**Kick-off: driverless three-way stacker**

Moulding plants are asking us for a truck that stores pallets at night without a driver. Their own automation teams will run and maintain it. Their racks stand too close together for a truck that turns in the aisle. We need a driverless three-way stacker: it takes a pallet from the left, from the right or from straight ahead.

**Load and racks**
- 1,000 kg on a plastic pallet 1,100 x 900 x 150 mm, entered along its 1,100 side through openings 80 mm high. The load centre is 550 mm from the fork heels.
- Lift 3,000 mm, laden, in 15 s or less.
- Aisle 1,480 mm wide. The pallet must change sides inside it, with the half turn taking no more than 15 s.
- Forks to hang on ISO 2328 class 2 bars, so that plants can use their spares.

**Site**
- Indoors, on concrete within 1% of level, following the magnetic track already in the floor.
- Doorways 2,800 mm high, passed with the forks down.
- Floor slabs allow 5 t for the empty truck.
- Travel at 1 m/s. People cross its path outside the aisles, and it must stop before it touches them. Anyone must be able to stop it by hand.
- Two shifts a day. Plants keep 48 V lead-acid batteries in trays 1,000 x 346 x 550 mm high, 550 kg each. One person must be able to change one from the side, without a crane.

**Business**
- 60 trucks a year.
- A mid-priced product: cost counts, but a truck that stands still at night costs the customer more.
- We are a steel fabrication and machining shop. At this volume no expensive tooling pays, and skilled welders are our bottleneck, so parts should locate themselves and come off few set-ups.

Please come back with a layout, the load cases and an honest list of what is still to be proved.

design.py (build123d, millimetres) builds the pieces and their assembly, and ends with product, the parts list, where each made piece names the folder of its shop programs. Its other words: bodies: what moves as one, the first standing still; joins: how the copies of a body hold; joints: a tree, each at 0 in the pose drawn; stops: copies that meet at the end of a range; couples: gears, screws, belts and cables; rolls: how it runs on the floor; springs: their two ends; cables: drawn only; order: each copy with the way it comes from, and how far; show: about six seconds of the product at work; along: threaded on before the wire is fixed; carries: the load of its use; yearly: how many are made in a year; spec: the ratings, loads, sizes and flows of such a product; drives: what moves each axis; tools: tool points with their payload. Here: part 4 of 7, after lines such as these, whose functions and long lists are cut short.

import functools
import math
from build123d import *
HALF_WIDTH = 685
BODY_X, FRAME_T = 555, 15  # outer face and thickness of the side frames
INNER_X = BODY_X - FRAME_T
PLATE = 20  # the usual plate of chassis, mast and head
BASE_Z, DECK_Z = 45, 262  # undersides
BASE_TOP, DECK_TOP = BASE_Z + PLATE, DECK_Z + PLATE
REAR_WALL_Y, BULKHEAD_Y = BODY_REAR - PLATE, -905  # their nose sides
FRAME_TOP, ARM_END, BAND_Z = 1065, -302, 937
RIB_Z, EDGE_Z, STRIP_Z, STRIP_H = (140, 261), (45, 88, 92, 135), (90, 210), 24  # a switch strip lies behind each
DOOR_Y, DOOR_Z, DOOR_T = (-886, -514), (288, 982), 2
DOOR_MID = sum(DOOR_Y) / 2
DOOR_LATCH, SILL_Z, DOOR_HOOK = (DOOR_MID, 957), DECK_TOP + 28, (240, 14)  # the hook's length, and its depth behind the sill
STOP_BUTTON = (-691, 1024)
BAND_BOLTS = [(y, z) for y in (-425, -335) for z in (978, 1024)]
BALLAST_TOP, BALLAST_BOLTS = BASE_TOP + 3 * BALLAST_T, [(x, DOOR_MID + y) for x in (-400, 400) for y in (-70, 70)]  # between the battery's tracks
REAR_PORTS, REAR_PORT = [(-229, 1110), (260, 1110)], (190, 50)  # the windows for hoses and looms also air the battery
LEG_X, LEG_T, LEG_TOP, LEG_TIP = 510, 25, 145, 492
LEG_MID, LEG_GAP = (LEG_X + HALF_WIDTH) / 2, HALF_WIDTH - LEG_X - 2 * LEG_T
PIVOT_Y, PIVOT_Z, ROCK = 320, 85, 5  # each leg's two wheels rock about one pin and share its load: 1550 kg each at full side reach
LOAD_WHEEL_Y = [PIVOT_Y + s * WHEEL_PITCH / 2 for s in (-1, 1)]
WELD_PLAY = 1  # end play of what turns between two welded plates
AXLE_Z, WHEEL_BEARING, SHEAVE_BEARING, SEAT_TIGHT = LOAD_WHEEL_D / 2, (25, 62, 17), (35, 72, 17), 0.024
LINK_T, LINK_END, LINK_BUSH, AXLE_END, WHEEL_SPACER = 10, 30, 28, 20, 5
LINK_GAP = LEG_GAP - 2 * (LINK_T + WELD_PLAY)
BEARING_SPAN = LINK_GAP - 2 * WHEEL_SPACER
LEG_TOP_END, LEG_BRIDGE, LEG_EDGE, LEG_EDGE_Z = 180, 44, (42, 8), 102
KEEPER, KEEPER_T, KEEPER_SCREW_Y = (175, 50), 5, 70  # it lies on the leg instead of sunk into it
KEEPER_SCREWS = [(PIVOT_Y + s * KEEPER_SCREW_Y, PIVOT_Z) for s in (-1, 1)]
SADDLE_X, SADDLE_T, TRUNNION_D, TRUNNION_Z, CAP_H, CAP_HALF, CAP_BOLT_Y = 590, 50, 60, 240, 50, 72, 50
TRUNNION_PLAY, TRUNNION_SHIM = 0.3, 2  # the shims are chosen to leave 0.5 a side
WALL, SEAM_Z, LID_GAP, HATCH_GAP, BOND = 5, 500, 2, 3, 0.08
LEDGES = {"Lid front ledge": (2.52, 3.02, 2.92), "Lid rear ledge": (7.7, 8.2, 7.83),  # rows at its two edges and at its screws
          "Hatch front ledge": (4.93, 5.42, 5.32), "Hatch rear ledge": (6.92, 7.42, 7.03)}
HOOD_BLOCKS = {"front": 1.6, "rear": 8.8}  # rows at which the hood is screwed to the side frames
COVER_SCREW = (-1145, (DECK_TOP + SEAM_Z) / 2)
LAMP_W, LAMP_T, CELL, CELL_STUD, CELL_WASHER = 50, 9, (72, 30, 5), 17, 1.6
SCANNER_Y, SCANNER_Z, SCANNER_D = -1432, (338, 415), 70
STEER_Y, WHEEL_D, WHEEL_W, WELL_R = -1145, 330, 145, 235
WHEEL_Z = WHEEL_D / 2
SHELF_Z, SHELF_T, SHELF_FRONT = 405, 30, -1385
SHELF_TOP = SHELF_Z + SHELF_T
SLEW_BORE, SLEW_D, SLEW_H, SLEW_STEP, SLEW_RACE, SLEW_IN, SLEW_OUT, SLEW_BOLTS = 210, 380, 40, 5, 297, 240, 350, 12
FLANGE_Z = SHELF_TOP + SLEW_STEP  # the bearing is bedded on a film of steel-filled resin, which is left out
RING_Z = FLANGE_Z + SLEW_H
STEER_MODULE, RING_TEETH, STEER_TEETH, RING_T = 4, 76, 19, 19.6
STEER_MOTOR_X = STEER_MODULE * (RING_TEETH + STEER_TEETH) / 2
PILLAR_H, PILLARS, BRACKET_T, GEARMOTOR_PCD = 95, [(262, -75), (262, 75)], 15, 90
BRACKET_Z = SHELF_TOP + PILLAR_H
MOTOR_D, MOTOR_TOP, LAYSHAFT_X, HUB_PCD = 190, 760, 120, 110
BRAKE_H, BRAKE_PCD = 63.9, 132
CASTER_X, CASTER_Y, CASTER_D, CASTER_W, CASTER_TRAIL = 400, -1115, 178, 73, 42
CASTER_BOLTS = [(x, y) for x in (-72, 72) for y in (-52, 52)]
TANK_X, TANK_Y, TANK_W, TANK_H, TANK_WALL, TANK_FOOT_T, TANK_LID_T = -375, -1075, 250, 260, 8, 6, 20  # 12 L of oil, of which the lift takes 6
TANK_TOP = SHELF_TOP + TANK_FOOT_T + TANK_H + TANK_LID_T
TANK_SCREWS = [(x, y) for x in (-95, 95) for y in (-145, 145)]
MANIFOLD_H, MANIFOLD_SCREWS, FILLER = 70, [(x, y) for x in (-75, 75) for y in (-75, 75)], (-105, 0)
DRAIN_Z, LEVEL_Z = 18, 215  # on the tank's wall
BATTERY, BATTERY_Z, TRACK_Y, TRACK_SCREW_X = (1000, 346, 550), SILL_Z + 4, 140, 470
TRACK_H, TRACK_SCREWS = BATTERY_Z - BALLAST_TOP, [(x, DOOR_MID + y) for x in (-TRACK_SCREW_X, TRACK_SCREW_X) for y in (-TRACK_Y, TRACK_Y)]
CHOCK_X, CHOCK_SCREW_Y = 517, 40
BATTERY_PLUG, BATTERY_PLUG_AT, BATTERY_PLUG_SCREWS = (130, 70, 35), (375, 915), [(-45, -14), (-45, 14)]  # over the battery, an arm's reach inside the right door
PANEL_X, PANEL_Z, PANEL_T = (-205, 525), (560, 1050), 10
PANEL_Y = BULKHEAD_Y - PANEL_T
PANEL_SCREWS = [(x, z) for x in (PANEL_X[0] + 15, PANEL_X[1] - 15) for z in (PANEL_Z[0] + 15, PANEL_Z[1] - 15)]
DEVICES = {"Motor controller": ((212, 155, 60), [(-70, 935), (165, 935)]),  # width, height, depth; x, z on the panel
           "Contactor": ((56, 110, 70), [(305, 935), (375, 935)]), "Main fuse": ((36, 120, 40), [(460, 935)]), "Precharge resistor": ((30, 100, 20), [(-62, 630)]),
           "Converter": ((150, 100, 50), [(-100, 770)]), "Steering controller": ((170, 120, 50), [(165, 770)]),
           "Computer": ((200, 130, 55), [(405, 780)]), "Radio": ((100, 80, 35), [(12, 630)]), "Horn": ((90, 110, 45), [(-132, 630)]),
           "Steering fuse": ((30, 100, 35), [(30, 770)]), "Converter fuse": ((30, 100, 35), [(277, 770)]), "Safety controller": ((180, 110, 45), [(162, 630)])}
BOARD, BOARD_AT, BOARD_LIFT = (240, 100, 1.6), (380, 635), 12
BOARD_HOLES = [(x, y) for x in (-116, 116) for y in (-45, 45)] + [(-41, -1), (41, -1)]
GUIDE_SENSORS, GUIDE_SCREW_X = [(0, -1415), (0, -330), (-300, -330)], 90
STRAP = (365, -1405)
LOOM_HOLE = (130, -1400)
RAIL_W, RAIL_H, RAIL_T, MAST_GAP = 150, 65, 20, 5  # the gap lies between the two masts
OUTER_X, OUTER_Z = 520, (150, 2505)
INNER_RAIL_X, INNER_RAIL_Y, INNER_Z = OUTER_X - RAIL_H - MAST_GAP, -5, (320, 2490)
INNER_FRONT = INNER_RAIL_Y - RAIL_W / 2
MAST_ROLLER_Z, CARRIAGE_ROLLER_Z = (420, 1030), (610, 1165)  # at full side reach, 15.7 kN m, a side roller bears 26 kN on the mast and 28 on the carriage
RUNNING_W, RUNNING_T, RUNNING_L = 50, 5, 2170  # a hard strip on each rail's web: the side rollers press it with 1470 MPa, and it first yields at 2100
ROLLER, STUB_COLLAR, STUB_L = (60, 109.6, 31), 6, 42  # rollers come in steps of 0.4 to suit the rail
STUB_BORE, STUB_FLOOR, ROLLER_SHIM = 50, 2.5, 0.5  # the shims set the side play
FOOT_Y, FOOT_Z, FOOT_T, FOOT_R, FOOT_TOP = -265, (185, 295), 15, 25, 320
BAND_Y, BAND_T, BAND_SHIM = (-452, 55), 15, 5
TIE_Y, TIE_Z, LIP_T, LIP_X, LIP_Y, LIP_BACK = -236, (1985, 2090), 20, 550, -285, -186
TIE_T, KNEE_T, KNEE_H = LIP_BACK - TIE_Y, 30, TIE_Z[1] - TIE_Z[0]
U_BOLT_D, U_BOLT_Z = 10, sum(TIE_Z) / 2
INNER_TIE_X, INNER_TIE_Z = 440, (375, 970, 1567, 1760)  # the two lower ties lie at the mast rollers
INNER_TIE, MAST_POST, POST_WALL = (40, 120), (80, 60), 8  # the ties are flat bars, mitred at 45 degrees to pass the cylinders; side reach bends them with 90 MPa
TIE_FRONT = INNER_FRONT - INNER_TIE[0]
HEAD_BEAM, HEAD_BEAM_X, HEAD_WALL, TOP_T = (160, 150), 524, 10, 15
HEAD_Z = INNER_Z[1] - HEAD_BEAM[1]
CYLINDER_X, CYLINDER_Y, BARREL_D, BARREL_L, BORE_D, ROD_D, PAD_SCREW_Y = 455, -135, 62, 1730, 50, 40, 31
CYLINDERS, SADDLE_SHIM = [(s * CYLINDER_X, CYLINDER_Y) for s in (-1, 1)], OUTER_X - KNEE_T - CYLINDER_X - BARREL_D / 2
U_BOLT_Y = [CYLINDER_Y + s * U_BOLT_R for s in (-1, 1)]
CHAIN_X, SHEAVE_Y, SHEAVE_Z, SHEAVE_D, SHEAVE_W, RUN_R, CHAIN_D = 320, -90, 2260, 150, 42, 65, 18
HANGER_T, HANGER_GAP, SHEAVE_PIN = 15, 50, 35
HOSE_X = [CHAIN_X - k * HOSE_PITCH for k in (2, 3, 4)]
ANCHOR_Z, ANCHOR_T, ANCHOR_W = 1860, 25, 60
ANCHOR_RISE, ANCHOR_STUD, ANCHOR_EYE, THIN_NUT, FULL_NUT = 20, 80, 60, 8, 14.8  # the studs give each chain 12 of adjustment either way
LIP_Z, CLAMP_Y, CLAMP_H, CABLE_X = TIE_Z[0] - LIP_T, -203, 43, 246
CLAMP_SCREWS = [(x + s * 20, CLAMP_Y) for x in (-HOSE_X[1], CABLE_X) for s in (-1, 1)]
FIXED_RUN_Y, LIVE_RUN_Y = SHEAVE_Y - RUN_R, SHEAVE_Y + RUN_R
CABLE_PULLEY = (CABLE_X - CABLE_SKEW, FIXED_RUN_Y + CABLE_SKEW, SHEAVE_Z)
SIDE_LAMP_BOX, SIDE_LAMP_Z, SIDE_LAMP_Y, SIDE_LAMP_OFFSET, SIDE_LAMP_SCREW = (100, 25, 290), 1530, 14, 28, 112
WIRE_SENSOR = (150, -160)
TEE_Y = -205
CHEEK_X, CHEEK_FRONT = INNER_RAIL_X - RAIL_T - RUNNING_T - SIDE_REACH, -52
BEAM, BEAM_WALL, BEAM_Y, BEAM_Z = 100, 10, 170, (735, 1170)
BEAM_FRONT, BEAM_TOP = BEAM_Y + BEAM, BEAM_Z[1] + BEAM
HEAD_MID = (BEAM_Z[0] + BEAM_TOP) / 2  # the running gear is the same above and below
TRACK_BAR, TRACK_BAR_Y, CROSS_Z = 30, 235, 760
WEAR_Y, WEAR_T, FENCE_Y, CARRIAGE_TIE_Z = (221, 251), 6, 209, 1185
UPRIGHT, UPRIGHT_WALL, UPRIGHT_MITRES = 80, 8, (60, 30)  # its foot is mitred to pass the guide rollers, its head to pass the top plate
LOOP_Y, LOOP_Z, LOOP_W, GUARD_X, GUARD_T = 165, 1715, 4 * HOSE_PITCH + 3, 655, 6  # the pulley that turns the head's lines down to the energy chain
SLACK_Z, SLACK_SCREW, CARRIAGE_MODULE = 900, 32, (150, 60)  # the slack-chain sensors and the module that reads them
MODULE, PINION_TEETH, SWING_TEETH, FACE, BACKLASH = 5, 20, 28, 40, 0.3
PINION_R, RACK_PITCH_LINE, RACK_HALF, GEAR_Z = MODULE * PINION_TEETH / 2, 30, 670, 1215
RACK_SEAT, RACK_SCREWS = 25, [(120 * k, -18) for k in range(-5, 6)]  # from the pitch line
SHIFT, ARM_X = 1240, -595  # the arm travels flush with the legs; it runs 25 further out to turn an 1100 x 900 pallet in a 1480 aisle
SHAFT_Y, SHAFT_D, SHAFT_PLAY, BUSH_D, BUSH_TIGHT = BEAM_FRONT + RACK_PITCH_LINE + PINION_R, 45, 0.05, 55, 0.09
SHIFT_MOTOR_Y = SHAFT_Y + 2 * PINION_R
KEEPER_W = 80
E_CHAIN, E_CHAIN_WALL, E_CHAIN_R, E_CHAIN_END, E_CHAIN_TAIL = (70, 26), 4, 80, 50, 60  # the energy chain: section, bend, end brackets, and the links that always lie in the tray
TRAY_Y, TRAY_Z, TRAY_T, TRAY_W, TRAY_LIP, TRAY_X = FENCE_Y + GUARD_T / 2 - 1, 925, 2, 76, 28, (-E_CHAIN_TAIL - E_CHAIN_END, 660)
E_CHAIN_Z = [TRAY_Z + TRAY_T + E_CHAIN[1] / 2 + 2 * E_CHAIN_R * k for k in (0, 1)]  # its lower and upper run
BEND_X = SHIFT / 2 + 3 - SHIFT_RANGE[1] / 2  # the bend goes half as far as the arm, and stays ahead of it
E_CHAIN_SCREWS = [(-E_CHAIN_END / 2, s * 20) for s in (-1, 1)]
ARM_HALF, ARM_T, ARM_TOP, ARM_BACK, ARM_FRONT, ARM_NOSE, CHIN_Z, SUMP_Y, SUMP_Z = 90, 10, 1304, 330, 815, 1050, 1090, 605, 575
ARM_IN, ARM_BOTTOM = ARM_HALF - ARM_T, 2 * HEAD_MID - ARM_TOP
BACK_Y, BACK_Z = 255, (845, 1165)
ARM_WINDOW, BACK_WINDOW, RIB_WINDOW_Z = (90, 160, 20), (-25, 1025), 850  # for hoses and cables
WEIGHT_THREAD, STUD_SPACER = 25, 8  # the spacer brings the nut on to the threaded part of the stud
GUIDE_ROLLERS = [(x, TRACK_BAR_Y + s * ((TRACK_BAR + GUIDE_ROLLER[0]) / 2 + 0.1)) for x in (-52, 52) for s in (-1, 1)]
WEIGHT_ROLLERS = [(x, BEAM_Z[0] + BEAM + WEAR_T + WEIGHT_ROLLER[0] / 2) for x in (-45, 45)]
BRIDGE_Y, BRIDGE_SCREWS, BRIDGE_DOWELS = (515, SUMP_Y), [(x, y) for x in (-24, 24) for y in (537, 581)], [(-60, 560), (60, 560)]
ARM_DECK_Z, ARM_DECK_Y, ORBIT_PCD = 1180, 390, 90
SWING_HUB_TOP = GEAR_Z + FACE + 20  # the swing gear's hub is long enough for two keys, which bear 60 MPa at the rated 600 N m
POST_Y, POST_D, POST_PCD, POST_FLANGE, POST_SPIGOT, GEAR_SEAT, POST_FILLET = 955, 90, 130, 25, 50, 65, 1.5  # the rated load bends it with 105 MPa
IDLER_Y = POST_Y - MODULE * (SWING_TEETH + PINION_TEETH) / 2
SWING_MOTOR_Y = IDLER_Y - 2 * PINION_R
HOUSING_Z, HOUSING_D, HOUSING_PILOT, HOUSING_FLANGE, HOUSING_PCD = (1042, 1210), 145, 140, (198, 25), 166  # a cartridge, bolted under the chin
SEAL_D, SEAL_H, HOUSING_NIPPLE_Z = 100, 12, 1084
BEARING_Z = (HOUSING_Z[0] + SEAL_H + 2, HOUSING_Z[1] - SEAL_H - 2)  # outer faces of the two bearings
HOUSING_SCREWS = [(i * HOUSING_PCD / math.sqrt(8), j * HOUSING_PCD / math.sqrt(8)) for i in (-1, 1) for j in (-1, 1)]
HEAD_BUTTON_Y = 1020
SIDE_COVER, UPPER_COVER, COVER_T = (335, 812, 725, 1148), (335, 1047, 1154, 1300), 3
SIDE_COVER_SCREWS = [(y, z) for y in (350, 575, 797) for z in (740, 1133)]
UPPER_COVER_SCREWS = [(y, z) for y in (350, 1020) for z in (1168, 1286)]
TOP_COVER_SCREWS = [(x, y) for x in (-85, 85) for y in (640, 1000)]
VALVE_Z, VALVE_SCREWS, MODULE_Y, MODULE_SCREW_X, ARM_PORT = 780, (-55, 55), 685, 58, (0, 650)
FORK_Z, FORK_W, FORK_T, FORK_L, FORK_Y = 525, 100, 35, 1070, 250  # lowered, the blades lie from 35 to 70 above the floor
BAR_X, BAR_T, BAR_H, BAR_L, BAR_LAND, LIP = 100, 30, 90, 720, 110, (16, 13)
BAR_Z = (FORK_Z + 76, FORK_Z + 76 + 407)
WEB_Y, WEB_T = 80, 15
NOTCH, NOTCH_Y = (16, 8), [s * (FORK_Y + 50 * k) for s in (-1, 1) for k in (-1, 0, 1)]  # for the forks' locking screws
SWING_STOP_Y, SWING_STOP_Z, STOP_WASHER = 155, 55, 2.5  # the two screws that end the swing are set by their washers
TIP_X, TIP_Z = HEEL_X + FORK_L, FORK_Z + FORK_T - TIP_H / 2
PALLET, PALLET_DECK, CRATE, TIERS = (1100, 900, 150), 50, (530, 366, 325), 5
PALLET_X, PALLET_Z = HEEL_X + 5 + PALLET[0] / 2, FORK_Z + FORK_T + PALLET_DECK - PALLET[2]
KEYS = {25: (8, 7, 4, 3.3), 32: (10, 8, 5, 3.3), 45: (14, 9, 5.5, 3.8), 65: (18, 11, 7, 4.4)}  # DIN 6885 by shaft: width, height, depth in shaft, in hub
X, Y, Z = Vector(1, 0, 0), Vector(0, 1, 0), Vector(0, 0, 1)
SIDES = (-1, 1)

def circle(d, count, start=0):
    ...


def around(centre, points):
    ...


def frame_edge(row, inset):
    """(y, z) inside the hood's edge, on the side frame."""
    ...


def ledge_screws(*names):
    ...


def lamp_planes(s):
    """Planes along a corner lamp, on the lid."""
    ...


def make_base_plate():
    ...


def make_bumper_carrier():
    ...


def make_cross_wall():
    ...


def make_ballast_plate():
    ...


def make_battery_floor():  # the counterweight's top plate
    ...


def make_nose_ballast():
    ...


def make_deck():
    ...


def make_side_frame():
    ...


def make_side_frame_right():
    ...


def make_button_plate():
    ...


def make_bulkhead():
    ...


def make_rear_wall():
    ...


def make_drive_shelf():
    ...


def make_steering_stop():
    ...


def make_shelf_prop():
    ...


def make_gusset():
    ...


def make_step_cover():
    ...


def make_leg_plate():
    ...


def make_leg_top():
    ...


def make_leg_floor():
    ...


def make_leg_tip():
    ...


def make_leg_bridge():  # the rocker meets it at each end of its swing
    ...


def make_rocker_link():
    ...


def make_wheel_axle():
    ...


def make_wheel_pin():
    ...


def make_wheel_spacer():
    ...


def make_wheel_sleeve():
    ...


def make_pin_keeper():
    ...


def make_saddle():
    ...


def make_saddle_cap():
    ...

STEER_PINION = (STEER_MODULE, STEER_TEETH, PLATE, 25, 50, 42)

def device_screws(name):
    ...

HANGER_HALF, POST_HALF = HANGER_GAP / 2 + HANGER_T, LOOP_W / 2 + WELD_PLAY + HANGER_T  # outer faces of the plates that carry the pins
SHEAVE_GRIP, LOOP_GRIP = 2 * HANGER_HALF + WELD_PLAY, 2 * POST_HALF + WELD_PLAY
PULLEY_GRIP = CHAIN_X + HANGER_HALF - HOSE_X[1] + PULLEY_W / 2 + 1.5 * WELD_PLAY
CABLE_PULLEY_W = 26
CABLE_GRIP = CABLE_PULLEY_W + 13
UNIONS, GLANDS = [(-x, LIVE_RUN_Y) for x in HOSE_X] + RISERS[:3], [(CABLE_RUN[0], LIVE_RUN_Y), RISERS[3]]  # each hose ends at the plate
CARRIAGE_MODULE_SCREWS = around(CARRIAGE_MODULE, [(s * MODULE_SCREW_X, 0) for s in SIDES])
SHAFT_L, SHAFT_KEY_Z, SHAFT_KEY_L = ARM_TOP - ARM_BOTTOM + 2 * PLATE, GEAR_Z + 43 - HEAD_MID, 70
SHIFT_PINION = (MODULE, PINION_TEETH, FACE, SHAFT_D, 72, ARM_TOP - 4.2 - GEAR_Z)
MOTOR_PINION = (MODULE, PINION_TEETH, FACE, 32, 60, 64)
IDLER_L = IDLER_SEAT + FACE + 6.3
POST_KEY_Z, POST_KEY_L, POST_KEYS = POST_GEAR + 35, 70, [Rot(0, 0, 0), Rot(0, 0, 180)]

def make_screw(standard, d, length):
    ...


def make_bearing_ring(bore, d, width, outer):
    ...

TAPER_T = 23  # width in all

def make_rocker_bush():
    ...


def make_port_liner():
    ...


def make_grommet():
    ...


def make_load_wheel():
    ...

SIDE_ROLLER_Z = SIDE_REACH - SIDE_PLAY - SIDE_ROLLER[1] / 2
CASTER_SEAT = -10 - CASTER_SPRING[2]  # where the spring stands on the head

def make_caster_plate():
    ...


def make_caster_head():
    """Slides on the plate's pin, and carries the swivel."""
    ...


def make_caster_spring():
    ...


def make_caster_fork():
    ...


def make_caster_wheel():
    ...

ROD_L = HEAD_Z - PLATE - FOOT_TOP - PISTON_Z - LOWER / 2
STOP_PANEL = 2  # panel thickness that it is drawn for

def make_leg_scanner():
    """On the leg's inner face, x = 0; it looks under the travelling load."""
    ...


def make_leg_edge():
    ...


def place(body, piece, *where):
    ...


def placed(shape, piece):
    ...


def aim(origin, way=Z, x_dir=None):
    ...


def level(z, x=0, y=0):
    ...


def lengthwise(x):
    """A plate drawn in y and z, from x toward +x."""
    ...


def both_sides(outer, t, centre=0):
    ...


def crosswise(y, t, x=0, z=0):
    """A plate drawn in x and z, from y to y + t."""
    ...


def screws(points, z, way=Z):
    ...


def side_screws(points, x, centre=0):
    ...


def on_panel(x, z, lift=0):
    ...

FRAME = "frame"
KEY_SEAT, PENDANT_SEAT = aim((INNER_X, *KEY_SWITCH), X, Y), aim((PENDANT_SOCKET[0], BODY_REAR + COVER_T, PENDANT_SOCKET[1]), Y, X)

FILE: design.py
place(FRAME, "Button plate", *[aim((s * (INNER_X - COVER_T), *STOP_BUTTON), X * s, Y) for s in SIDES], *[at * Pos(0, 0, -COVER_T) for at in (KEY_SEAT, PENDANT_SEAT)])
place(FRAME, "Port liner", *[crosswise(REAR_WALL_Y, PLATE, *at) for at in REAR_PORTS])
place(FRAME, "Grommet", aim((*LOOM_HOLE, DECK_TOP), -Z))
place(FRAME, "Saddle", *both_sides(SADDLE_X + SADDLE_T, SADDLE_T))
place(FRAME, "Saddle cap", *both_sides(SADDLE_X + SADDLE_T, SADDLE_T))
place(FRAME, "Cap bolt", *screws([(s * (SADDLE_X + SADDLE_T / 2), k * CAP_BOLT_Y) for s in SIDES for k in SIDES], TRUNNION_Z + CAP_H))

for n, s in enumerate(SIDES, 1):
    rocker, links = f"rocker {n}", [Pos(0, PIVOT_Y, PIVOT_Z) * at for at in both_sides(LINK_GAP / 2 + LINK_T, LINK_T, s * LEG_MID)]
    place(rocker, "Rocker link", *links)
    place(rocker, "Rocker bush", *links)
    for wheel, y in enumerate(LOAD_WHEEL_Y, 2 * n - 1):
        seats = [aim((s * LEG_MID + k * BEARING_SPAN / 2, y, AXLE_Z), X * -k) for k in SIDES]
        place(rocker, "Wheel axle", aim((s * LEG_MID, y, AXLE_Z), X))
        place(f"load wheel {wheel}", "Load wheel", aim((s * LEG_MID, y, AXLE_Z), X))
        place(f"load wheel {wheel}", "Wheel bearing outer ring", *seats)
        place(rocker, "Wheel bearing inner ring", *seats)
        place(rocker, "Wheel spacer", *[aim(at.position, X * k) for at, k in zip(seats, SIDES)])
        place(rocker, "Wheel sleeve", seats[0] * Pos(0, 0, WHEEL_BEARING[2]))
    place(FRAME, "Wheel pin", aim((s * HALF_WIDTH, PIVOT_Y, PIVOT_Z), X * -s))
    place(FRAME, "Leg scanner", aim((s * LEG_X, PIVOT_Y, PIVOT_Z), Z, X * -s))
    place(FRAME, "Leg scanner screw", *[aim((s * (LEG_X - 4), y, z), X * -s) for y, z in KEEPER_SCREWS])
    place(FRAME, "Leg edge", aim((s * LEG_MID, LEG_TIP, LEG_EDGE_Z), Y, X))
place(FRAME, "Pin keeper", *both_sides(HALF_WIDTH + KEEPER_T, KEEPER_T))
place(FRAME, "Keeper screw", *side_screws([*KEEPER_SCREWS, (PIVOT_Y, PIVOT_Z)], HALF_WIDTH + KEEPER_T))
for n, s in enumerate(SIDES, 1):
    place(FRAME, "Caster plate", level(DECK_Z, s * CASTER_X, CASTER_Y))
    place(FRAME, "Caster spring", level(DECK_Z + CASTER_SEAT, s * CASTER_X, CASTER_Y))
    place(f"caster head {n}", "Caster head", level(DECK_Z, s * CASTER_X, CASTER_Y))
    place(f"caster {n}", "Caster fork", level(DECK_Z, s * CASTER_X, CASTER_Y))
    place(f"caster wheel {n}", "Caster wheel", aim((s * CASTER_X, CASTER_Y + CASTER_TRAIL, CASTER_D / 2), X))
    place(FRAME, "Caster bolt", *screws(around((s * CASTER_X, CASTER_Y), CASTER_BOLTS), DECK_Z - 10, -Z))

STEER = (0, STEER_Y)
STEER_MOTOR = (STEER_MOTOR_X, STEER_Y)
BRAKE_TOP = MOTOR_TOP + BRAKE_H
place(FRAME, "Slewing outer ring", level(SHELF_TOP, *STEER))
place(FRAME, "Slewing screw", *screws(around(STEER, circle(SLEW_OUT, SLEW_BOLTS, 15)), SHELF_TOP + SLEW_H - 13))
place("steering", "Slewing inner ring", level(FLANGE_Z, *STEER))
place("steering", "Ring gear", level(RING_Z, *STEER))
place("steering", "Ring gear screw", *screws(around(STEER, circle(SLEW_IN, SLEW_BOLTS)), RING_Z + RING_T))
place("steering", "Gearbox case", level(0, *STEER))
place("steering", "Drive motor", level(0, *STEER))
place("rotor", "Drive rotor", level(0, *STEER))
place("layshaft", "Layshaft", level(0, LAYSHAFT_X, STEER_Y))
place("drive wheel", "Wheel shaft", aim((*STEER, WHEEL_Z), X, Y))
place("drive wheel", "Drive wheel", aim((*STEER, WHEEL_Z), X, Y))
place("drive wheel", "Wheel bolt", *[aim((-18, STEER_Y + u, WHEEL_Z + v), -X) for u, v in circle(HUB_PCD, 6)])
place("steering", "Brake", level(MOTOR_TOP, *STEER))
place("rotor", "Brake disc", level(MOTOR_TOP, *STEER))
place("steering", "Brake screw", *screws(around(STEER, circle(BRAKE_PCD, 3, 90)), BRAKE_TOP))
place("steering", "Travel encoder", level(BRAKE_TOP, *STEER))
place("steering", "Encoder screw", *screws([(s * 36, STEER_Y) for s in SIDES], BRAKE_TOP + 4))
place(FRAME, "Steering pillar", *[level(SHELF_TOP, *at) for at in around(STEER, PILLARS)])
place(FRAME, "Steering bracket", level(BRACKET_Z, *STEER))
place(FRAME, "Pillar screw", *screws(around(STEER, PILLARS), BRACKET_Z + BRACKET_T))
place(FRAME, "Steering motor", level(BRACKET_Z + BRACKET_T, *STEER_MOTOR))
place(FRAME, "Steering motor screw", *screws(around(STEER_MOTOR, circle(GEARMOTOR_PCD, 4, 45)), BRACKET_Z, -Z))
place("steering pinion", "Steering shaft", level(BRACKET_Z + BRACKET_T, *STEER_MOTOR))


def place_pinion(body, piece, at, sizes):
    place(body, piece, at)
    d, length = sizes[3], sizes[5]
    place(body, "Set screw", at * aim((d / 2 - KEYS[d][2] + KEYS[d][1] + 10, 0, length - 10), X))


place_pinion("steering pinion", "Steering pinion", level(RING_Z, *STEER_MOTOR), STEER_PINION)

TANK = (TANK_X, TANK_Y)
place(FRAME, "Tank foot", level(SHELF_TOP, *TANK))
place(FRAME, "Tank wall", level(SHELF_TOP + TANK_FOOT_T, *TANK))
place(FRAME, "Tank lid", level(TANK_TOP - TANK_LID_T, *TANK))
place(FRAME, "Tank screw", *screws(around(TANK, TANK_SCREWS), SHELF_TOP + TANK_FOOT_T))
DRAIN, LEVEL_GLASS = (aim((TANK_X, TANK_Y - TANK_W / 2, SHELF_TOP + TANK_FOOT_T + z), -Y) for z in (DRAIN_Z, LEVEL_Z))
place(FRAME, "Drain ring", DRAIN)
place(FRAME, "Drain plug", DRAIN * Pos(0, 0, 1.5))
place(FRAME, "Level glass", LEVEL_GLASS)
place(FRAME, "Power pack", level(TANK_TOP, *TANK))
place(FRAME, "Manifold screw", *screws(around(TANK, MANIFOLD_SCREWS), TANK_TOP + MANIFOLD_H))
place(FRAME, "Filler cap", level(TANK_TOP, *around(TANK, [FILLER])[0]))

place(FRAME, "Control panel", crosswise(PANEL_Y, PANEL_T))
place(FRAME, "Panel screw", *[on_panel(*at) for at in PANEL_SCREWS])
for name, (_, spots) in DEVICES.items():
    place(FRAME, name, *[on_panel(*at) for at in spots])
    place(FRAME, "Device screw", *[on_panel(*hole, 4) for at in spots for hole in around(at, device_screws(name))])
place(FRAME, "Board spacer", *[on_panel(*at) for at in around(BOARD_AT, BOARD_HOLES)])
place(FRAME, "Safety board", on_panel(*BOARD_AT, BOARD_LIFT))
place(FRAME, "Board screw", *[on_panel(*at, BOARD_LIFT + BOARD[2]) for at in around(BOARD_AT, BOARD_HOLES)])
place(FRAME, "Roller track", *[aim((0, DOOR_MID + s * TRACK_Y, BALLAST_TOP), Z, X * s) for s in SIDES])
place(FRAME, "Track screw", *screws(TRACK_SCREWS, BALLAST_TOP + 4))
place(FRAME, "Battery", level(BATTERY_Z, 0, DOOR_MID))
PLUG_Y = BULKHEAD_Y + PLATE
place(FRAME, "Battery plug", aim((BATTERY_PLUG_AT[0], PLUG_Y, BATTERY_PLUG_AT[1]), Y, -X))
place(FRAME, "Battery plug screw", *[aim((x, PLUG_Y + BATTERY_PLUG[2], z), Y) for x, z in around(BATTERY_PLUG_AT, BATTERY_PLUG_SCREWS)])
place(FRAME, "Battery chock", *[level(DECK_TOP, s * CHOCK_X, DOOR_MID) for s in SIDES])
place(FRAME, "Chock screw", *screws([(s * CHOCK_X, DOOR_MID + k * CHOCK_SCREW_Y) for s in SIDES for k in SIDES], DECK_TOP + 60))
place(FRAME, "Battery door", *both_sides(BODY_X + DOOR_T, DOOR_T))
place(FRAME, "Door latch", *[aim((s * (BODY_X + DOOR_T), *DOOR_LATCH), X * s, Y) for s in SIDES])
place(FRAME, "Door hook", *[aim((s * BODY_X, DOOR_MID - s * DOOR_HOOK[0] / 2, SILL_Z), Y * s, X * -s) for s in SIDES])


def place_button(body, at):
    """at: on the front of its plate."""
    for piece in ("Stop button body", "Stop button head", "Stop button contacts"):
        place(body, piece, at)
    place(body, "Stop button nut", at * Pos(0, 0, STOP_PANEL - COVER_T))


for seat in side_screws([STOP_BUTTON], INNER_X):
    place_button(FRAME, seat)
place(FRAME, "Key switch", KEY_SEAT)
place(FRAME, "Key switch nut", KEY_SEAT * Pos(0, 0, STOP_PANEL - COVER_T))
place(FRAME, "Pendant socket", PENDANT_SEAT)
place(FRAME, "Pendant socket nut", PENDANT_SEAT * Pos(0, 0, STOP_PANEL - COVER_T))
place(FRAME, "Obstacle scanner", level(0, 0, SCANNER_Y))
place(FRAME, "Scanner screw", *[aim((s * 52, SHELF_FRONT - 4, SHELF_Z + SHELF_T / 2), -Y) for s in SIDES])
place(FRAME, "Guide sensor", *[level(BASE_Z, *at) for at in GUIDE_SENSORS])
place(FRAME, "Earth strap", level(BASE_Z, *STRAP))
place(FRAME, "Sensor screw", *screws([STRAP, *[(x + s * GUIDE_SCREW_X, y) for x, y in GUIDE_SENSORS for s in SIDES]], BASE_Z - 4, -Z))
place(FRAME, "Switch strip", *[level(z) for z in STRIP_Z])
for name in ("Bumper edge", "Bumper middle", "Bumper corner left", "Bumper corner right", "Nose cover", "Hood", "Lid", "Hatch", *LEDGES, "Lamp bezel left", "Lamp bezel right"):
    place(FRAME, name, level(0))
HOOD_BLOCK_NAMES = [f"Hood block {end} {hand}" for end in HOOD_BLOCKS for hand in ("left", "right")]
for name in HOOD_BLOCK_NAMES:
    place(FRAME, name, level(0))
place(FRAME, "Cover block", level(COVER_SCREW[1]) * Rot(0, 180, 0), level(COVER_SCREW[1]))
place(FRAME, "Cover screw", *side_screws([COVER_SCREW], BODY_X))
place(FRAME, "Hood screw", *side_screws([frame_edge(row, 28) for row in HOOD_BLOCKS.values()], BODY_X))
place(FRAME, "Lid screw", *[Location(at) for at in ledge_screws("Lid front ledge", "Lid rear ledge")])
place(FRAME, "Hatch screw", *[Location(at) for at in ledge_screws("Hatch front ledge", "Hatch rear ledge")])
place(FRAME, "Ledge insert", *[Location(at.offset(-WALL - 0.5)) for at in ledge_screws(*LEDGES)])
LAMP_CELLS = [at.offset(LAMP_T - CELL[2]) for s in SIDES for at in lamp_planes(s)[1::2]]
place(FRAME, "Lamp cell", *[Location(at) for at in LAMP_CELLS])
CELL_BACKS = [Location(at.offset(CELL[2] - LAMP_T - WALL)) * Rot(180, 0, 0) for at in LAMP_CELLS]
place(FRAME, "Cell washer", *CELL_BACKS)
place(FRAME, "Cell nut", *[at * Pos(0, 0, CELL_WASHER) for at in CELL_BACKS])


def place_anchors(body, y, top, t):
    points = [(s * CHAIN_X, y) for s in SIDES]
    place(body, "Chain anchor", *[level(top + ANCHOR_RISE, *at) for at in points])
    place(body, "Anchor nut", *screws(points, top - t, -Z))
    place(body, "Thin nut", *screws(points, top), *screws(points, top - t - FULL_NUT, -Z))


# Outer mast
place(FRAME, "Outer rail", *[aim((s * OUTER_X, 0, OUTER_Z[0]), Z, X * -s) for s in SIDES])
place(FRAME, "Running strip", *[level(OUTER_Z[0]) * at for at in both_sides(OUTER_X - RAIL_T, RUNNING_T)])
place(FRAME, "Trunnion", *side_screws([(0, TRUNNION_Z)], OUTER_X))
place(FRAME, "Trunnion shim", *side_screws([(0, TRUNNION_Z)], SADDLE_X - TRUNNION_SHIM - 0.5))
place(FRAME, "Foot beam", level(FOOT_Z[0]))
place(FRAME, "Foot plate", level(FOOT_Z[1]))
place(FRAME, "Band strap", *both_sides(OUTER_X + BAND_T, BAND_T))
place(FRAME, "Band shim", *both_sides(INNER_X, BAND_SHIM), *both_sides(OUTER_X, BAND_SHIM))
place(FRAME, "Band tie", crosswise(TIE_Y, TIE_T))
place(FRAME, "Band doubler", *both_sides(BODY_X, BODY_X - OUTER_X - BAND_T))

place(FRAME, "Band gusset", *[aim((s * OUTER_X, TIE_Y, z), Z, X if s < 0 else -Y) * Rot(0, 0, -90) for s in SIDES for z in (BAND_Z, FRAME_TOP - BAND_T)])
place(FRAME, "Tie knee", *[level(z) * at for x, z in ((OUTER_X - FOOT_T, FOOT_Z[1] - KNEE_H), (OUTER_X, BAND_Z + 12), (OUTER_X, TIE_Z[0])) for at in both_sides(x, KNEE_T)])
place(FRAME, "Band bolt", *[aim((s * (OUTER_X - BAND_SHIM), y, z), X * -s) for s in SIDES for y, z in BAND_BOLTS])
place(FRAME, "Tie lip", level(LIP_Z))
place(FRAME, "Tie strap", *both_sides(LIP_X, LIP_X - OUTER_X))
place(FRAME, "Top tie", crosswise(TIE_Y, TIE_T))
place(FRAME, "Anchor bracket", *[lengthwise(s * CHAIN_X - ANCHOR_W / 2) for s in SIDES])
SIDE_LAMP_X = OUTER_X + SIDE_LAMP_BOX[1]
place(FRAME, "Lamp box", *[aim((s * (OUTER_X + SIDE_LAMP_BOX[1] / 2), SIDE_LAMP_Y - SIDE_LAMP_OFFSET, SIDE_LAMP_Z), Z * s, X * s) for s in SIDES])
place(FRAME, "Side lamp", *[aim((s * SIDE_LAMP_X, SIDE_LAMP_Y, SIDE_LAMP_Z), X * s, Y) for s in SIDES])
place(FRAME, "Lamp screw", *side_screws([(SIDE_LAMP_Y, SIDE_LAMP_Z + k * SIDE_LAMP_SCREW) for k in SIDES], SIDE_LAMP_X + 3))
place(FRAME, "Cylinder barrel", *[level(FOOT_TOP, *at) for at in CYLINDERS])
place(FRAME, "Barrel screw", *screws(CYLINDERS, FOOT_Z[1], -Z))
place(FRAME, "Barrel saddle", *both_sides(OUTER_X - KNEE_T, SADDLE_SHIM))
place(FRAME, "U-bolt", *[aim((s * CYLINDER_X, CYLINDER_Y, U_BOLT_Z), X * s, Y) for s in SIDES])
place(FRAME, "U-bolt nut", *side_screws([(y, U_BOLT_Z) for y in U_BOLT_Y], LIP_X))
place(FRAME, "Flow valve", level(FOOT_TOP, 0, TEE_Y))
place(FRAME, "Flow valve screw", *screws([(s * 28, TEE_Y) for s in SIDES], FOOT_TOP + 50))
place(FRAME, "Height encoder", level(FOOT_TOP, *WIRE_SENSOR))
place(FRAME, "Height encoder screw", *screws(around(WIRE_SENSOR, [(s * 40, 0) for s in SIDES]), FOOT_TOP + 4))
place_anchors(FRAME, FIXED_RUN_Y, ANCHOR_Z, ANCHOR_T)
place(FRAME, "Hose clamp", level(LIP_Z, -HOSE_X[1]))
place(FRAME, "Cable clamp", level(LIP_Z, CABLE_X))
place(FRAME, "Clamp screw", *screws(CLAMP_SCREWS, LIP_Z - CLAMP_H, -Z))


def place_mast_rollers(body, name, face, y, heights):
    for n, (s, z) in enumerate([(s, z) for s in SIDES for z in heights], 1):
        at = aim((s * face, y, z), X * s, Y)
        place(body, "Roller stub", at)
        place(body, "Mast roller inner ring", at * Pos(0, 0, STUB_COLLAR))
        place(f"{name} {n}", "Mast roller outer ring", at * Pos(0, 0, STUB_COLLAR))
        place(body, "Roller circlip", at * Pos(0, 0, STUB_COLLAR + ROLLER[2] + 0.05))
        place(body, "Roller shim", at * Pos(0, 0, STUB_FLOOR))
        place(body, "Side roller holder", at)
        place(f"side {name} {n}", "Side roller", at * aim((0, 0, SIDE_ROLLER_Z), X))


MAST = "inner mast"
for s, hand in zip(SIDES, ("left", "right")):
    place(MAST, f"Inner rail {hand}", aim((s * INNER_RAIL_X, INNER_RAIL_Y, INNER_Z[0]), Z, X * -s))
place_mast_rollers(MAST, "mast roller", INNER_RAIL_X, 0, MAST_ROLLER_Z)
place(MAST, "Running strip", *[level(INNER_Z[0], 0, INNER_RAIL_Y) * at for at in both_sides(INNER_RAIL_X - RAIL_T, RUNNING_T)])
place(MAST, "Inner tie", *[level(z + INNER_TIE[1] / 2, 0, INNER_FRONT - INNER_TIE[0] / 2) for z in INNER_TIE_Z])
place(MAST, "Mast post", level(INNER_TIE_Z[1], 0, TIE_FRONT - MAST_POST[1] / 2))
place(MAST, "Head beam", level(HEAD_Z + HEAD_BEAM[1] / 2, 0, INNER_FRONT - HEAD_BEAM[0] / 2))
place(MAST, "Head cheek", *both_sides(HEAD_BEAM_X + HEAD_WALL, HEAD_WALL))
place(MAST, "Top plate", level(INNER_Z[1]))
place(MAST, "Rod pad", *[level(HEAD_Z - PLATE, *at) for at in CYLINDERS])
place(MAST, "Cylinder rod", *[level(HEAD_Z - PLATE - ROD_L, *at) for at in CYLINDERS])
place(MAST, "Rod screw", *screws(CYLINDERS, HEAD_Z))
place(MAST, "Pad screw", *screws([(x, y + s * PAD_SCREW_Y) for x, y in CYLINDERS for s in SIDES], HEAD_Z - PLATE, -Z))
for n, s in enumerate(SIDES, 1):
    seats = [aim((s * CHAIN_X + k * SHEAVE_W / 2, SHEAVE_Y, SHEAVE_Z), X * -k) for k in SIDES]
    place(MAST, "Sheave hanger", *both_sides(HANGER_HALF, HANGER_T, s * CHAIN_X))
    place(f"sheave {n}", "Sheave", aim((s * CHAIN_X, SHEAVE_Y, SHEAVE_Z), X))
    place(f"sheave {n}", "Sheave bearing outer ring", *seats)
    place(MAST, "Sheave bearing inner ring", *seats)
    place(MAST, "Sheave spacer", *[aim(at.position, X * k) for at, k in zip(seats, SIDES)])
    place(MAST, "Sheave sleeve", seats[0] * Pos(0, 0, SHEAVE_BEARING[2]))
    place(MAST, "Sheave circlip", aim((s * (CHAIN_X + HANGER_HALF + WELD_PLAY + 0.05), SHEAVE_Y, SHEAVE_Z), X * s))
place(MAST, "Pulley pin", aim((PULLEY_GRIP - CHAIN_X - HANGER_HALF - WELD_PLAY, SHEAVE_Y, SHEAVE_Z), -X))
place(MAST, "Sheave pin", aim((CHAIN_X - HANGER_HALF, SHEAVE_Y, SHEAVE_Z), X))
place("hose pulley", "Hose pulley", aim((-HOSE_X[1], SHEAVE_Y, SHEAVE_Z), -X))
SKEW = Vector(1, 1, 0).normalized()
PULLEY_FOOT = Vector(CABLE_PULLEY) - SKEW * (CABLE_PULLEY_W / 2 + 12.5)
place(MAST, "Pulley hanger", aim(PULLEY_FOOT, SKEW, Z.cross(SKEW)))
place(MAST, "Cable pulley pin", aim(PULLEY_FOOT, SKEW))
place("cable pulley", "Cable pulley", aim(CABLE_PULLEY, SKEW))
place(MAST, "Pulley circlip", aim(PULLEY_FOOT + SKEW * (CABLE_GRIP + 0.05), SKEW))

CARRIAGE = "carriage"
UPSIDE_DOWN = Pos(0, 0, 2 * HEAD_MID) * Rot(0, 180, 0)
place(CARRIAGE, "Carriage cheek", *both_sides(CHEEK_X, PLATE))
place_mast_rollers(CARRIAGE, "carriage roller", CHEEK_X, INNER_RAIL_Y, CARRIAGE_ROLLER_Z)
place(CARRIAGE, "Carriage plate", level(CROSS_Z))
place(CARRIAGE, "Carriage tie", level(CARRIAGE_TIE_Z))
place(CARRIAGE, "Carriage strut", level(CARRIAGE_ROLLER_Z[0] - PLATE / 2))
place(CARRIAGE, "Carriage upright", *[level(0, s * (CHEEK_X + UPRIGHT / 2)) for s in SIDES])
place_anchors(CARRIAGE, LIVE_RUN_Y, CROSS_Z + PLATE, PLATE)
place(CARRIAGE, "Gland", *screws(GLANDS, CROSS_Z + PLATE))
place(CARRIAGE, "Hose union", *screws(UNIONS, CROSS_Z + PLATE))
place(CARRIAGE, "Head module", aim((*CARRIAGE_MODULE, CROSS_Z), -Z, X))
place(CARRIAGE, "Head module screw", *screws(CARRIAGE_MODULE_SCREWS, CROSS_Z - 4, -Z))
for s in SIDES:
    at = aim((s * (CHEEK_X - PLATE), LIVE_RUN_Y, SLACK_Z), X * -s, Y)
    place(CARRIAGE, "Slack sensor", at)
    place(CARRIAGE, "Slack sensor screw", *[at * Pos(0, k * SLACK_SCREW, 4) for k in SIDES])
place(CARRIAGE, "Shift beam", *[level(z + BEAM / 2, 0, BEAM_Y + BEAM / 2) for z in BEAM_Z])
place(CARRIAGE, "Track bar", *[level(z, 0, TRACK_BAR_Y) for z in (BEAM_Z[0] - TRACK_BAR / 2, BEAM_TOP + TRACK_BAR / 2)])
place(CARRIAGE, "Wear strip", level(BEAM_Z[0] + BEAM))
FIXED_END = level(TRAY_Z + TRAY_T, -E_CHAIN_TAIL, TRAY_Y)
place(CARRIAGE, "Hose fence", crosswise(FENCE_Y, GUARD_T))
place(CARRIAGE, "Chain tray", Pos(0, TRAY_Y, TRAY_Z) * lengthwise(TRAY_X[0]))
place(CARRIAGE, "Chain end", FIXED_END)
place(CARRIAGE, "Chain end screw", *[FIXED_END * at for at in screws(E_CHAIN_SCREWS, 2)])
place(CARRIAGE, "Chain end nut", *[FIXED_END * at for at in screws(E_CHAIN_SCREWS, -TRAY_T, -Z)])
place("chain bend", "Chain bend", aim((BEND_X, TRAY_Y, E_CHAIN_Z[0] + E_CHAIN_R), -Y, X))
place(CARRIAGE, "Rack", *[level(z, 0, BEAM_FRONT + RACK_PITCH_LINE) for z in (2 * HEAD_MID - GEAR_Z - FACE, GEAR_Z)])
for turn in (UPSIDE_DOWN, Pos()):
    seat = turn * level(GEAR_Z, 0, BEAM_FRONT + RACK_PITCH_LINE)
    place(CARRIAGE, "Rack seat", seat)
    place(CARRIAGE, "Rack screw", *[seat * at for at in screws(RACK_SCREWS, FACE)])
place(CARRIAGE, "Shift stop", *[level(BEAM_Z[1] - PLATE, x, 200) for x in (-HALF_WIDTH, (SHIFT + KEEPER_W) / 2)])
place(CARRIAGE, "Hose guard", *both_sides(GUARD_X, GUARD_T))
place(CARRIAGE, "Loop post", *both_sides(POST_HALF, HANGER_T))
place(CARRIAGE, "Loop pin", aim((-POST_HALF, LOOP_Y, LOOP_Z), X))
place(CARRIAGE, "Pulley circlip", aim((LOOP_GRIP - POST_HALF + 0.05, LOOP_Y, LOOP_Z), X))
place("loop pulley", "Loop pulley", aim((0, LOOP_Y, LOOP_Z), X))

ARM, POST = "arm", "forks"
AT_ARM, AT_POST = Pos(ARM_X, 0, 0), Pos(ARM_X, POST_Y, 0)
ORBITS = [(ARM_X, SHIFT_MOTOR_Y), (ARM_X, SWING_MOTOR_Y)]
HALF_TOOTH = Rot(0, 0, 180 / PINION_TEETH)
place(ARM, "Arm side", *both_sides(ARM_HALF, ARM_T, ARM_X))
place(ARM, "Arm back", crosswise(BACK_Y, PLATE, ARM_X))
place(ARM, "Arm keeper", level(BEAM_Z[1] - PLATE - 2, ARM_X))
CARRIER_SEAT = level(E_CHAIN_Z[1] + E_CHAIN[1] / 2, ARM_X, TRAY_Y)
MOVING_END = CARRIER_SEAT * Rot(180, 0, 0)
place(ARM, "Chain carrier", CARRIER_SEAT)
place(ARM, "Chain end", MOVING_END)
place(ARM, "Chain end screw", *[MOVING_END * at for at in screws(E_CHAIN_SCREWS, 2)])
place(ARM, "Arm bridge", level(ARM_BOTTOM, ARM_X), level(ARM_TOP - PLATE, ARM_X))
place(ARM, "Arm deck", level(ARM_DECK_Z, ARM_X))
place(ARM, "Arm chin", level(CHIN_Z, ARM_X))
place(ARM, "Arm front", crosswise(ARM_FRONT - ARM_T, ARM_T, ARM_X))
place(ARM, "Arm nose", crosswise(ARM_NOSE - ARM_T, ARM_T, ARM_X))
place(ARM, "Sump floor", level(SUMP_Z, ARM_X))
place(ARM, "Arm rib", crosswise(SUMP_Y, PLATE, ARM_X))
place(ARM, "Deck rib", crosswise(SUMP_Y, PLATE, ARM_X))
place(ARM, "Window liner", crosswise(BACK_Y, PLATE, ARM_X + BACK_WINDOW[0], BACK_WINDOW[1]), crosswise(SUMP_Y, PLATE, ARM_X, RIB_WINDOW_Z))
place(ARM, "Grommet", AT_ARM * aim((*ARM_PORT, ARM_DECK_Z + PLATE), -Z))
place(ARM, "Post housing", AT_POST)
place(ARM, "Housing screw", *[AT_POST * at for at in screws(HOUSING_SCREWS, CHIN_Z - HOUSING_FLANGE[1], -Z)])
place(ARM, "Post seal", *[AT_POST * aim((0, 0, z), Z * -s) for z, s in zip(HOUSING_Z, SIDES)])
place(ARM, "Idler pin", level(ARM_DECK_Z + PLATE, ARM_X, IDLER_Y))
place(ARM, "Grease nipple", level(ARM_DECK_Z + PLATE + IDLER_L, ARM_X, IDLER_Y))
for end, turn in enumerate((UPSIDE_DOWN, Pos())):
    top = AT_ARM * turn * level(ARM_TOP)
    place(ARM, "Roller plate", top)
    place(ARM, "Shaft bush", top * Pos(0, SHAFT_Y))
    place(ARM, "Roller plate screw", *[top * at for at in screws(BRIDGE_SCREWS, PLATE)])
    place(ARM, "Dowel", *[top * at for at in screws(BRIDGE_DOWELS, -PLATE)])
    place(ARM, "Guide roller nut", *[top * at for at in screws(GUIDE_ROLLERS, PLATE)])
    for n, at in enumerate([aim((x, y, 0), -Z, X) for x, y in GUIDE_ROLLERS], 4 * end + 1):
        place(ARM, "Guide roller stud", top * at)
        place(f"guide roller {n}", "Guide roller ring", top * at)
for n, (x, z) in enumerate(WEIGHT_ROLLERS, 1):
    place(ARM, "Weight roller stud", aim((ARM_X + x, BACK_Y, z), -Y))
    place(f"weight roller {n}", "Weight roller ring", aim((ARM_X + x, BACK_Y, z), -Y))
    place(ARM, "Stud spacer", aim((ARM_X + x, BACK_Y + PLATE, z), Y))
    place(ARM, "Weight roller nut", aim((ARM_X + x, BACK_Y + PLATE + STUD_SPACER, z), Y, Z))
place("shift shaft", "Shift shaft", level(HEAD_MID, ARM_X, SHAFT_Y))
for s in SIDES:
    place("shift shaft", "Grease nipple", aim((ARM_X, SHAFT_Y, HEAD_MID + s * SHAFT_L / 2), Z * s))
    place("shift shaft", "Shaft key", level(HEAD_MID + s * SHAFT_KEY_Z, ARM_X, SHAFT_Y))
    place_pinion("shift shaft", "Shift pinion", aim((ARM_X, SHAFT_Y, HEAD_MID + s * (GEAR_Z - HEAD_MID)), Z * s, X), SHIFT_PINION)
MOTORS = [("Orbit motor", "Orbit shaft"), ("Swing motor", "Swing motor shaft")]
for body, (motor, shaft), at, turn in zip(("shift motor", "swing motor"), MOTORS, ORBITS, (HALF_TOOTH, Pos())):
    place(ARM, motor, aim((*at, ARM_DECK_Z), -Z, X))
    place(ARM, "Orbit motor screw", *screws(around(at, circle(ORBIT_PCD, 4, 45)), ARM_DECK_Z + PLATE))
    place(body, shaft, level(ARM_DECK_Z, *at) * turn * Rot(180, 0, 0))
    place_pinion(body, "Motor pinion", level(GEAR_Z, *at) * turn, MOTOR_PINION)
place("idler", "Idler gear", level(GEAR_Z, ARM_X, IDLER_Y) * HALF_TOOTH)
place("idler", "Idler bush", level(GEAR_Z, ARM_X, IDLER_Y))
place(ARM, "Idler circlip", level(GEAR_Z + FACE + 0.35, ARM_X, IDLER_Y))
TAPERS = [AT_POST * aim((0, 0, z - s * TAPER_T), Z * s) for z, s in zip(BEARING_Z, SIDES)]
place(ARM, "Post bearing cup", *TAPERS)
place(ARM, "Grease nipple", AT_POST * aim((0, HOUSING_FLANGE[0] / 2, HOUSING_NIPPLE_Z), Y))
place(ARM, "Head valve", level(VALVE_Z, ARM_X, ARM_FRONT - ARM_T))
place(ARM, "Head valve screw", *[aim((ARM_X + x, ARM_FRONT, VALVE_Z), Y) for x in VALVE_SCREWS])
place(ARM, "Head module", level(SUMP_Z + ARM_T, ARM_X, MODULE_Y))
place(ARM, "Head module screw", *screws([(ARM_X + s * MODULE_SCREW_X, MODULE_Y) for s in SIDES], SUMP_Z + ARM_T + 4))
place(ARM, "Arm side cover", *both_sides(ARM_HALF + COVER_T, COVER_T, ARM_X))
place(ARM, "Arm upper cover", *both_sides(ARM_HALF + COVER_T, COVER_T, ARM_X))
place(ARM, "Arm cover screw", *side_screws(SIDE_COVER_SCREWS + UPPER_COVER_SCREWS, ARM_HALF + COVER_T, ARM_X))
place(ARM, "Arm top cover", level(ARM_TOP, ARM_X))
place(ARM, "Top cover screw", *screws(around((ARM_X, 0), TOP_COVER_SCREWS), ARM_TOP + COVER_T))
place_button(ARM, aim((ARM_X, HEAD_BUTTON_Y, ARM_TOP + COVER_T), Z, Y))

place(POST, "Post bearing cone", *TAPERS)
place(POST, "Swing post", AT_POST * level(BAR_Z[1]))
place(POST, "Post key", *[AT_POST * level(BAR_Z[1] + POST_KEY_Z) * turn for turn in POST_KEYS])
place(POST, "Swing gear", AT_POST * level(GEAR_Z))
place(POST, "Post nut", AT_POST * level(SWING_HUB_TOP))
place(POST, "Fork bar", AT_POST * aim((BAR_X, 0, BAR_Z[0]), -Z, X), AT_POST * level(BAR_Z[1], BAR_X))
place(POST, "Bar post", *[AT_POST * Pos(0, y) * lengthwise(BAR_X) for y in (35 - BAR_L / 2, BAR_L / 2 - 35)])
place(POST, "Carrier top", AT_POST * level(BAR_Z[1] - PLATE))
place(POST, "Carrier web", *[AT_POST * crosswise(y, WEB_T) for y in (-WEB_Y - WEB_T, WEB_Y)])
place(POST, "Post screw", *[AT_POST * at for at in screws(circle(POST_PCD, 8, 22.5), BAR_Z[1] - PLATE, -Z)])
for s in SIDES:
    at = AT_POST * Pos(0, s * FORK_Y)
    place(POST, "Fork", at)
    place(POST, "Fork screw", at * level(BAR_Z[1] + 35 - NOTCH[1], BAR_X + BAR_T - LIP[0] / 2))
    stop = AT_POST * aim((BAR_X, s * SWING_STOP_Y, BAR_Z[0] + SWING_STOP_Z), -X)
    place(POST, "Stop washer", stop)
    place(POST, "Swing stop", stop * Pos(0, 0, STOP_WASHER))
    place(POST, "Tip sensor", at * aim((TIP_X, 0, TIP_Z), X, Y))
    place(POST, "Tip screw", *[at * aim((TIP_X + 6, k * 30, TIP_Z), X) for k in SIDES])
place(POST, "Pallet", AT_POST * level(PALLET_Z, PALLET_X))
TIER = [Pos(k * CRATE[0] / 2, CRATE[0] / 2) for k in SIDES] + [Pos(k * CRATE[1], -CRATE[1] / 2) * Rot(0, 0, 90) for k in (-1, 0, 1)]
place(POST, "Crate", *[AT_POST * level(PALLET_Z + PALLET[2] + k * CRATE[2], PALLET_X) * at for k in range(TIERS) for at in TIER])

# Screws from M10 up are of class 10.9, smaller ones of 8.8. All in metal but those of covers and doors go in with thread-locking compound.
SCREWS = {"Ballast bolt": ("ISO4017", 20, 200), "Cap bolt": ("ISO4017", 16, 70), "Keeper screw": ("ISO7380", 8, 16), "Caster bolt": ("ISO4762", 12, 25),
          "Slewing screw": ("ISO4762", 12, 45), "Ring gear screw": ("ISO4762", 12, 80), "Wheel bolt": ("ISO4017", 12, 35), "Brake screw": ("ISO4762", 6, 70),
          "Encoder screw": ("ISO4762", 4, 10), "Pillar screw": ("ISO4762", 16, 130), "Steering motor screw": ("ISO4762", 8, 25), "Set screw": ("ISO4026", 8, 10),
          "Tank screw": ("ISO4017", 10, 20), "Manifold screw": ("ISO4762", 8, 80), "Panel screw": ("ISO4762", 8, 25), "Device screw": ("ISO4762", 5, 12),
          "Board screw": ("ISO4762", 3, 6), "Track screw": ("ISO4762", 8, 16), "Chock screw": ("ISO4762", 10, 70), "Battery plug screw": ("ISO4762", 6, 50),
          "Scanner screw": ("ISO4762", 6, 12), "Sensor screw": ("ISO4762", 6, 12), "Cover screw": ("TAPPING", 4.8, 25), "Hood screw": ("TAPPING", 4.8, 25),
          "Lid screw": ("ISO7380", 5, 12), "Hatch screw": ("ISO7380", 5, 12), "Band bolt": ("ISO4017", 14, 40), "Lamp screw": ("ISO7380", 3, 6),
          "Barrel screw": ("ISO4762", 16, 45), "Flow valve screw": ("ISO4762", 8, 60), "Height encoder screw": ("ISO4762", 5, 10), "Rod screw": ("ISO4762", 16, 40),
          "Roller plate screw": ("ISO4017", 16, 40), "Orbit motor screw": ("ISO4762", 12, 35), "Head valve screw": ("ISO4762", 8, 25), "Head module screw": ("ISO4762", 4, 10),
          "Arm cover screw": ("ISO7380", 5, 12), "Top cover screw": ("ISO7380", 4, 8), "Post screw": ("ISO4762", 16, 40), "Fork screw": ("ISO4026", 12, 35),
          "Tip screw": ("ISO4762", 5, 12), "Clamp screw": ("ISO4762", 8, 55), "Pad screw": ("ISO4762", 10, 30), "Swing stop": ("ISO4017", 12, 30),
          "Rack screw": ("ISO4762", 10, 55), "Leg scanner screw": ("ISO4762", 8, 16), "Slack sensor screw": ("ISO4762", 5, 12), "Chain end screw": ("ISO4762", 5, 10),
          "Housing screw": ("ISO4762", 12, 45)}

if __name__ == "__main__":
    assembly = Compound(children=[
        *placed(make_base_plate(), "Base plate"),  # Base plate
        *placed(make_bumper_carrier(), "Bumper carrier"),  # Bumper carrier
        *placed(make_cross_wall(), "Cross wall"),  # Cross wall
        *placed(make_leg_plate(), "Leg plate"),  # Leg plate
        *placed(make_leg_top(), "Leg top"),  # Leg top
        *placed(make_leg_floor(), "Leg floor"),  # Leg floor
        *placed(make_leg_tip(), "Leg tip"),  # Leg tip
        *placed(make_leg_bridge(), "Leg bridge"),  # Leg bridge
        *placed(make_rear_wall(), "Rear wall"),  # Rear wall
        *placed(make_gusset(), "Gusset"),  # Gusset
        *placed(make_ballast_plate(), "Ballast plate"),  # Ballast plate
        *placed(make_battery_floor(), "Battery floor"),  # Battery floor
        *placed(make_nose_ballast(), "Nose ballast"),  # Nose ballast
        *placed(make_screw(*SCREWS["Ballast bolt"]), "Ballast bolt"),  # Ballast bolt
        *placed(make_deck(), "Deck"),  # Deck
        *placed(make_step_cover(), "Step cover"),  # Step cover
        *placed(make_bulkhead(), "Bulkhead"),  # Bulkhead
        *placed(make_shelf_prop(), "Shelf prop"),  # Shelf prop
        *placed(make_drive_shelf(), "Drive shelf"),  # Drive shelf
        *placed(make_steering_stop(), "Steering stop"),  # Steering stop
        *placed(make_side_frame(), "Side frame"),  # Side frame
        *placed(make_side_frame_right(), "Side frame right"),  # Side frame right
        *placed(make_button_plate(), "Button plate"),  # Button plate
        *placed(make_port_liner(), "Port liner"),  # Port liner
        *placed(make_grommet(), "Grommet"),  # Grommet
        *placed(make_saddle(), "Saddle"),  # Saddle
        *placed(make_saddle_cap(), "Saddle cap"),  # Saddle cap
        *placed(make_screw(*SCREWS["Cap bolt"]), "Cap bolt"),  # Cap bolt
        *placed(make_rocker_link(), "Rocker link"),  # Rocker link
        *placed(make_rocker_bush(), "Rocker bush"),  # Rocker bush
        *placed(make_wheel_axle(), "Wheel axle"),  # Wheel axle
        *placed(make_load_wheel(), "Load wheel"),  # Load wheel
        *placed(make_bearing_ring(*WHEEL_BEARING, True), "Wheel bearing outer ring"),  # Wheel bearing outer ring
        *placed(make_bearing_ring(*WHEEL_BEARING, False), "Wheel bearing inner ring"),  # Wheel bearing inner ring
        *placed(make_wheel_spacer(), "Wheel spacer"),  # Wheel spacer
        *placed(make_wheel_sleeve(), "Wheel sleeve"),  # Wheel sleeve
        *placed(make_wheel_pin(), "Wheel pin"),  # Wheel pin
        *placed(make_leg_scanner(), "Leg scanner"),  # Leg scanner
        *placed(make_screw(*SCREWS["Leg scanner screw"]), "Leg scanner screw"),  # Leg scanner screw
        *placed(make_leg_edge(), "Leg edge"),  # Leg edge
        *placed(make_pin_keeper(), "Pin keeper"),  # Pin keeper
        *placed(make_screw(*SCREWS["Keeper screw"]), "Keeper screw"),  # Keeper screw
        *placed(make_caster_plate(), "Caster plate"),  # Caster plate
        *placed(make_caster_spring(), "Caster spring"),  # Caster spring
        *placed(make_caster_head(), "Caster head"),  # Caster head
        *placed(make_caster_fork(), "Caster fork"),  # Caster fork
        *placed(make_caster_wheel(), "Caster wheel"),  # Caster wheel
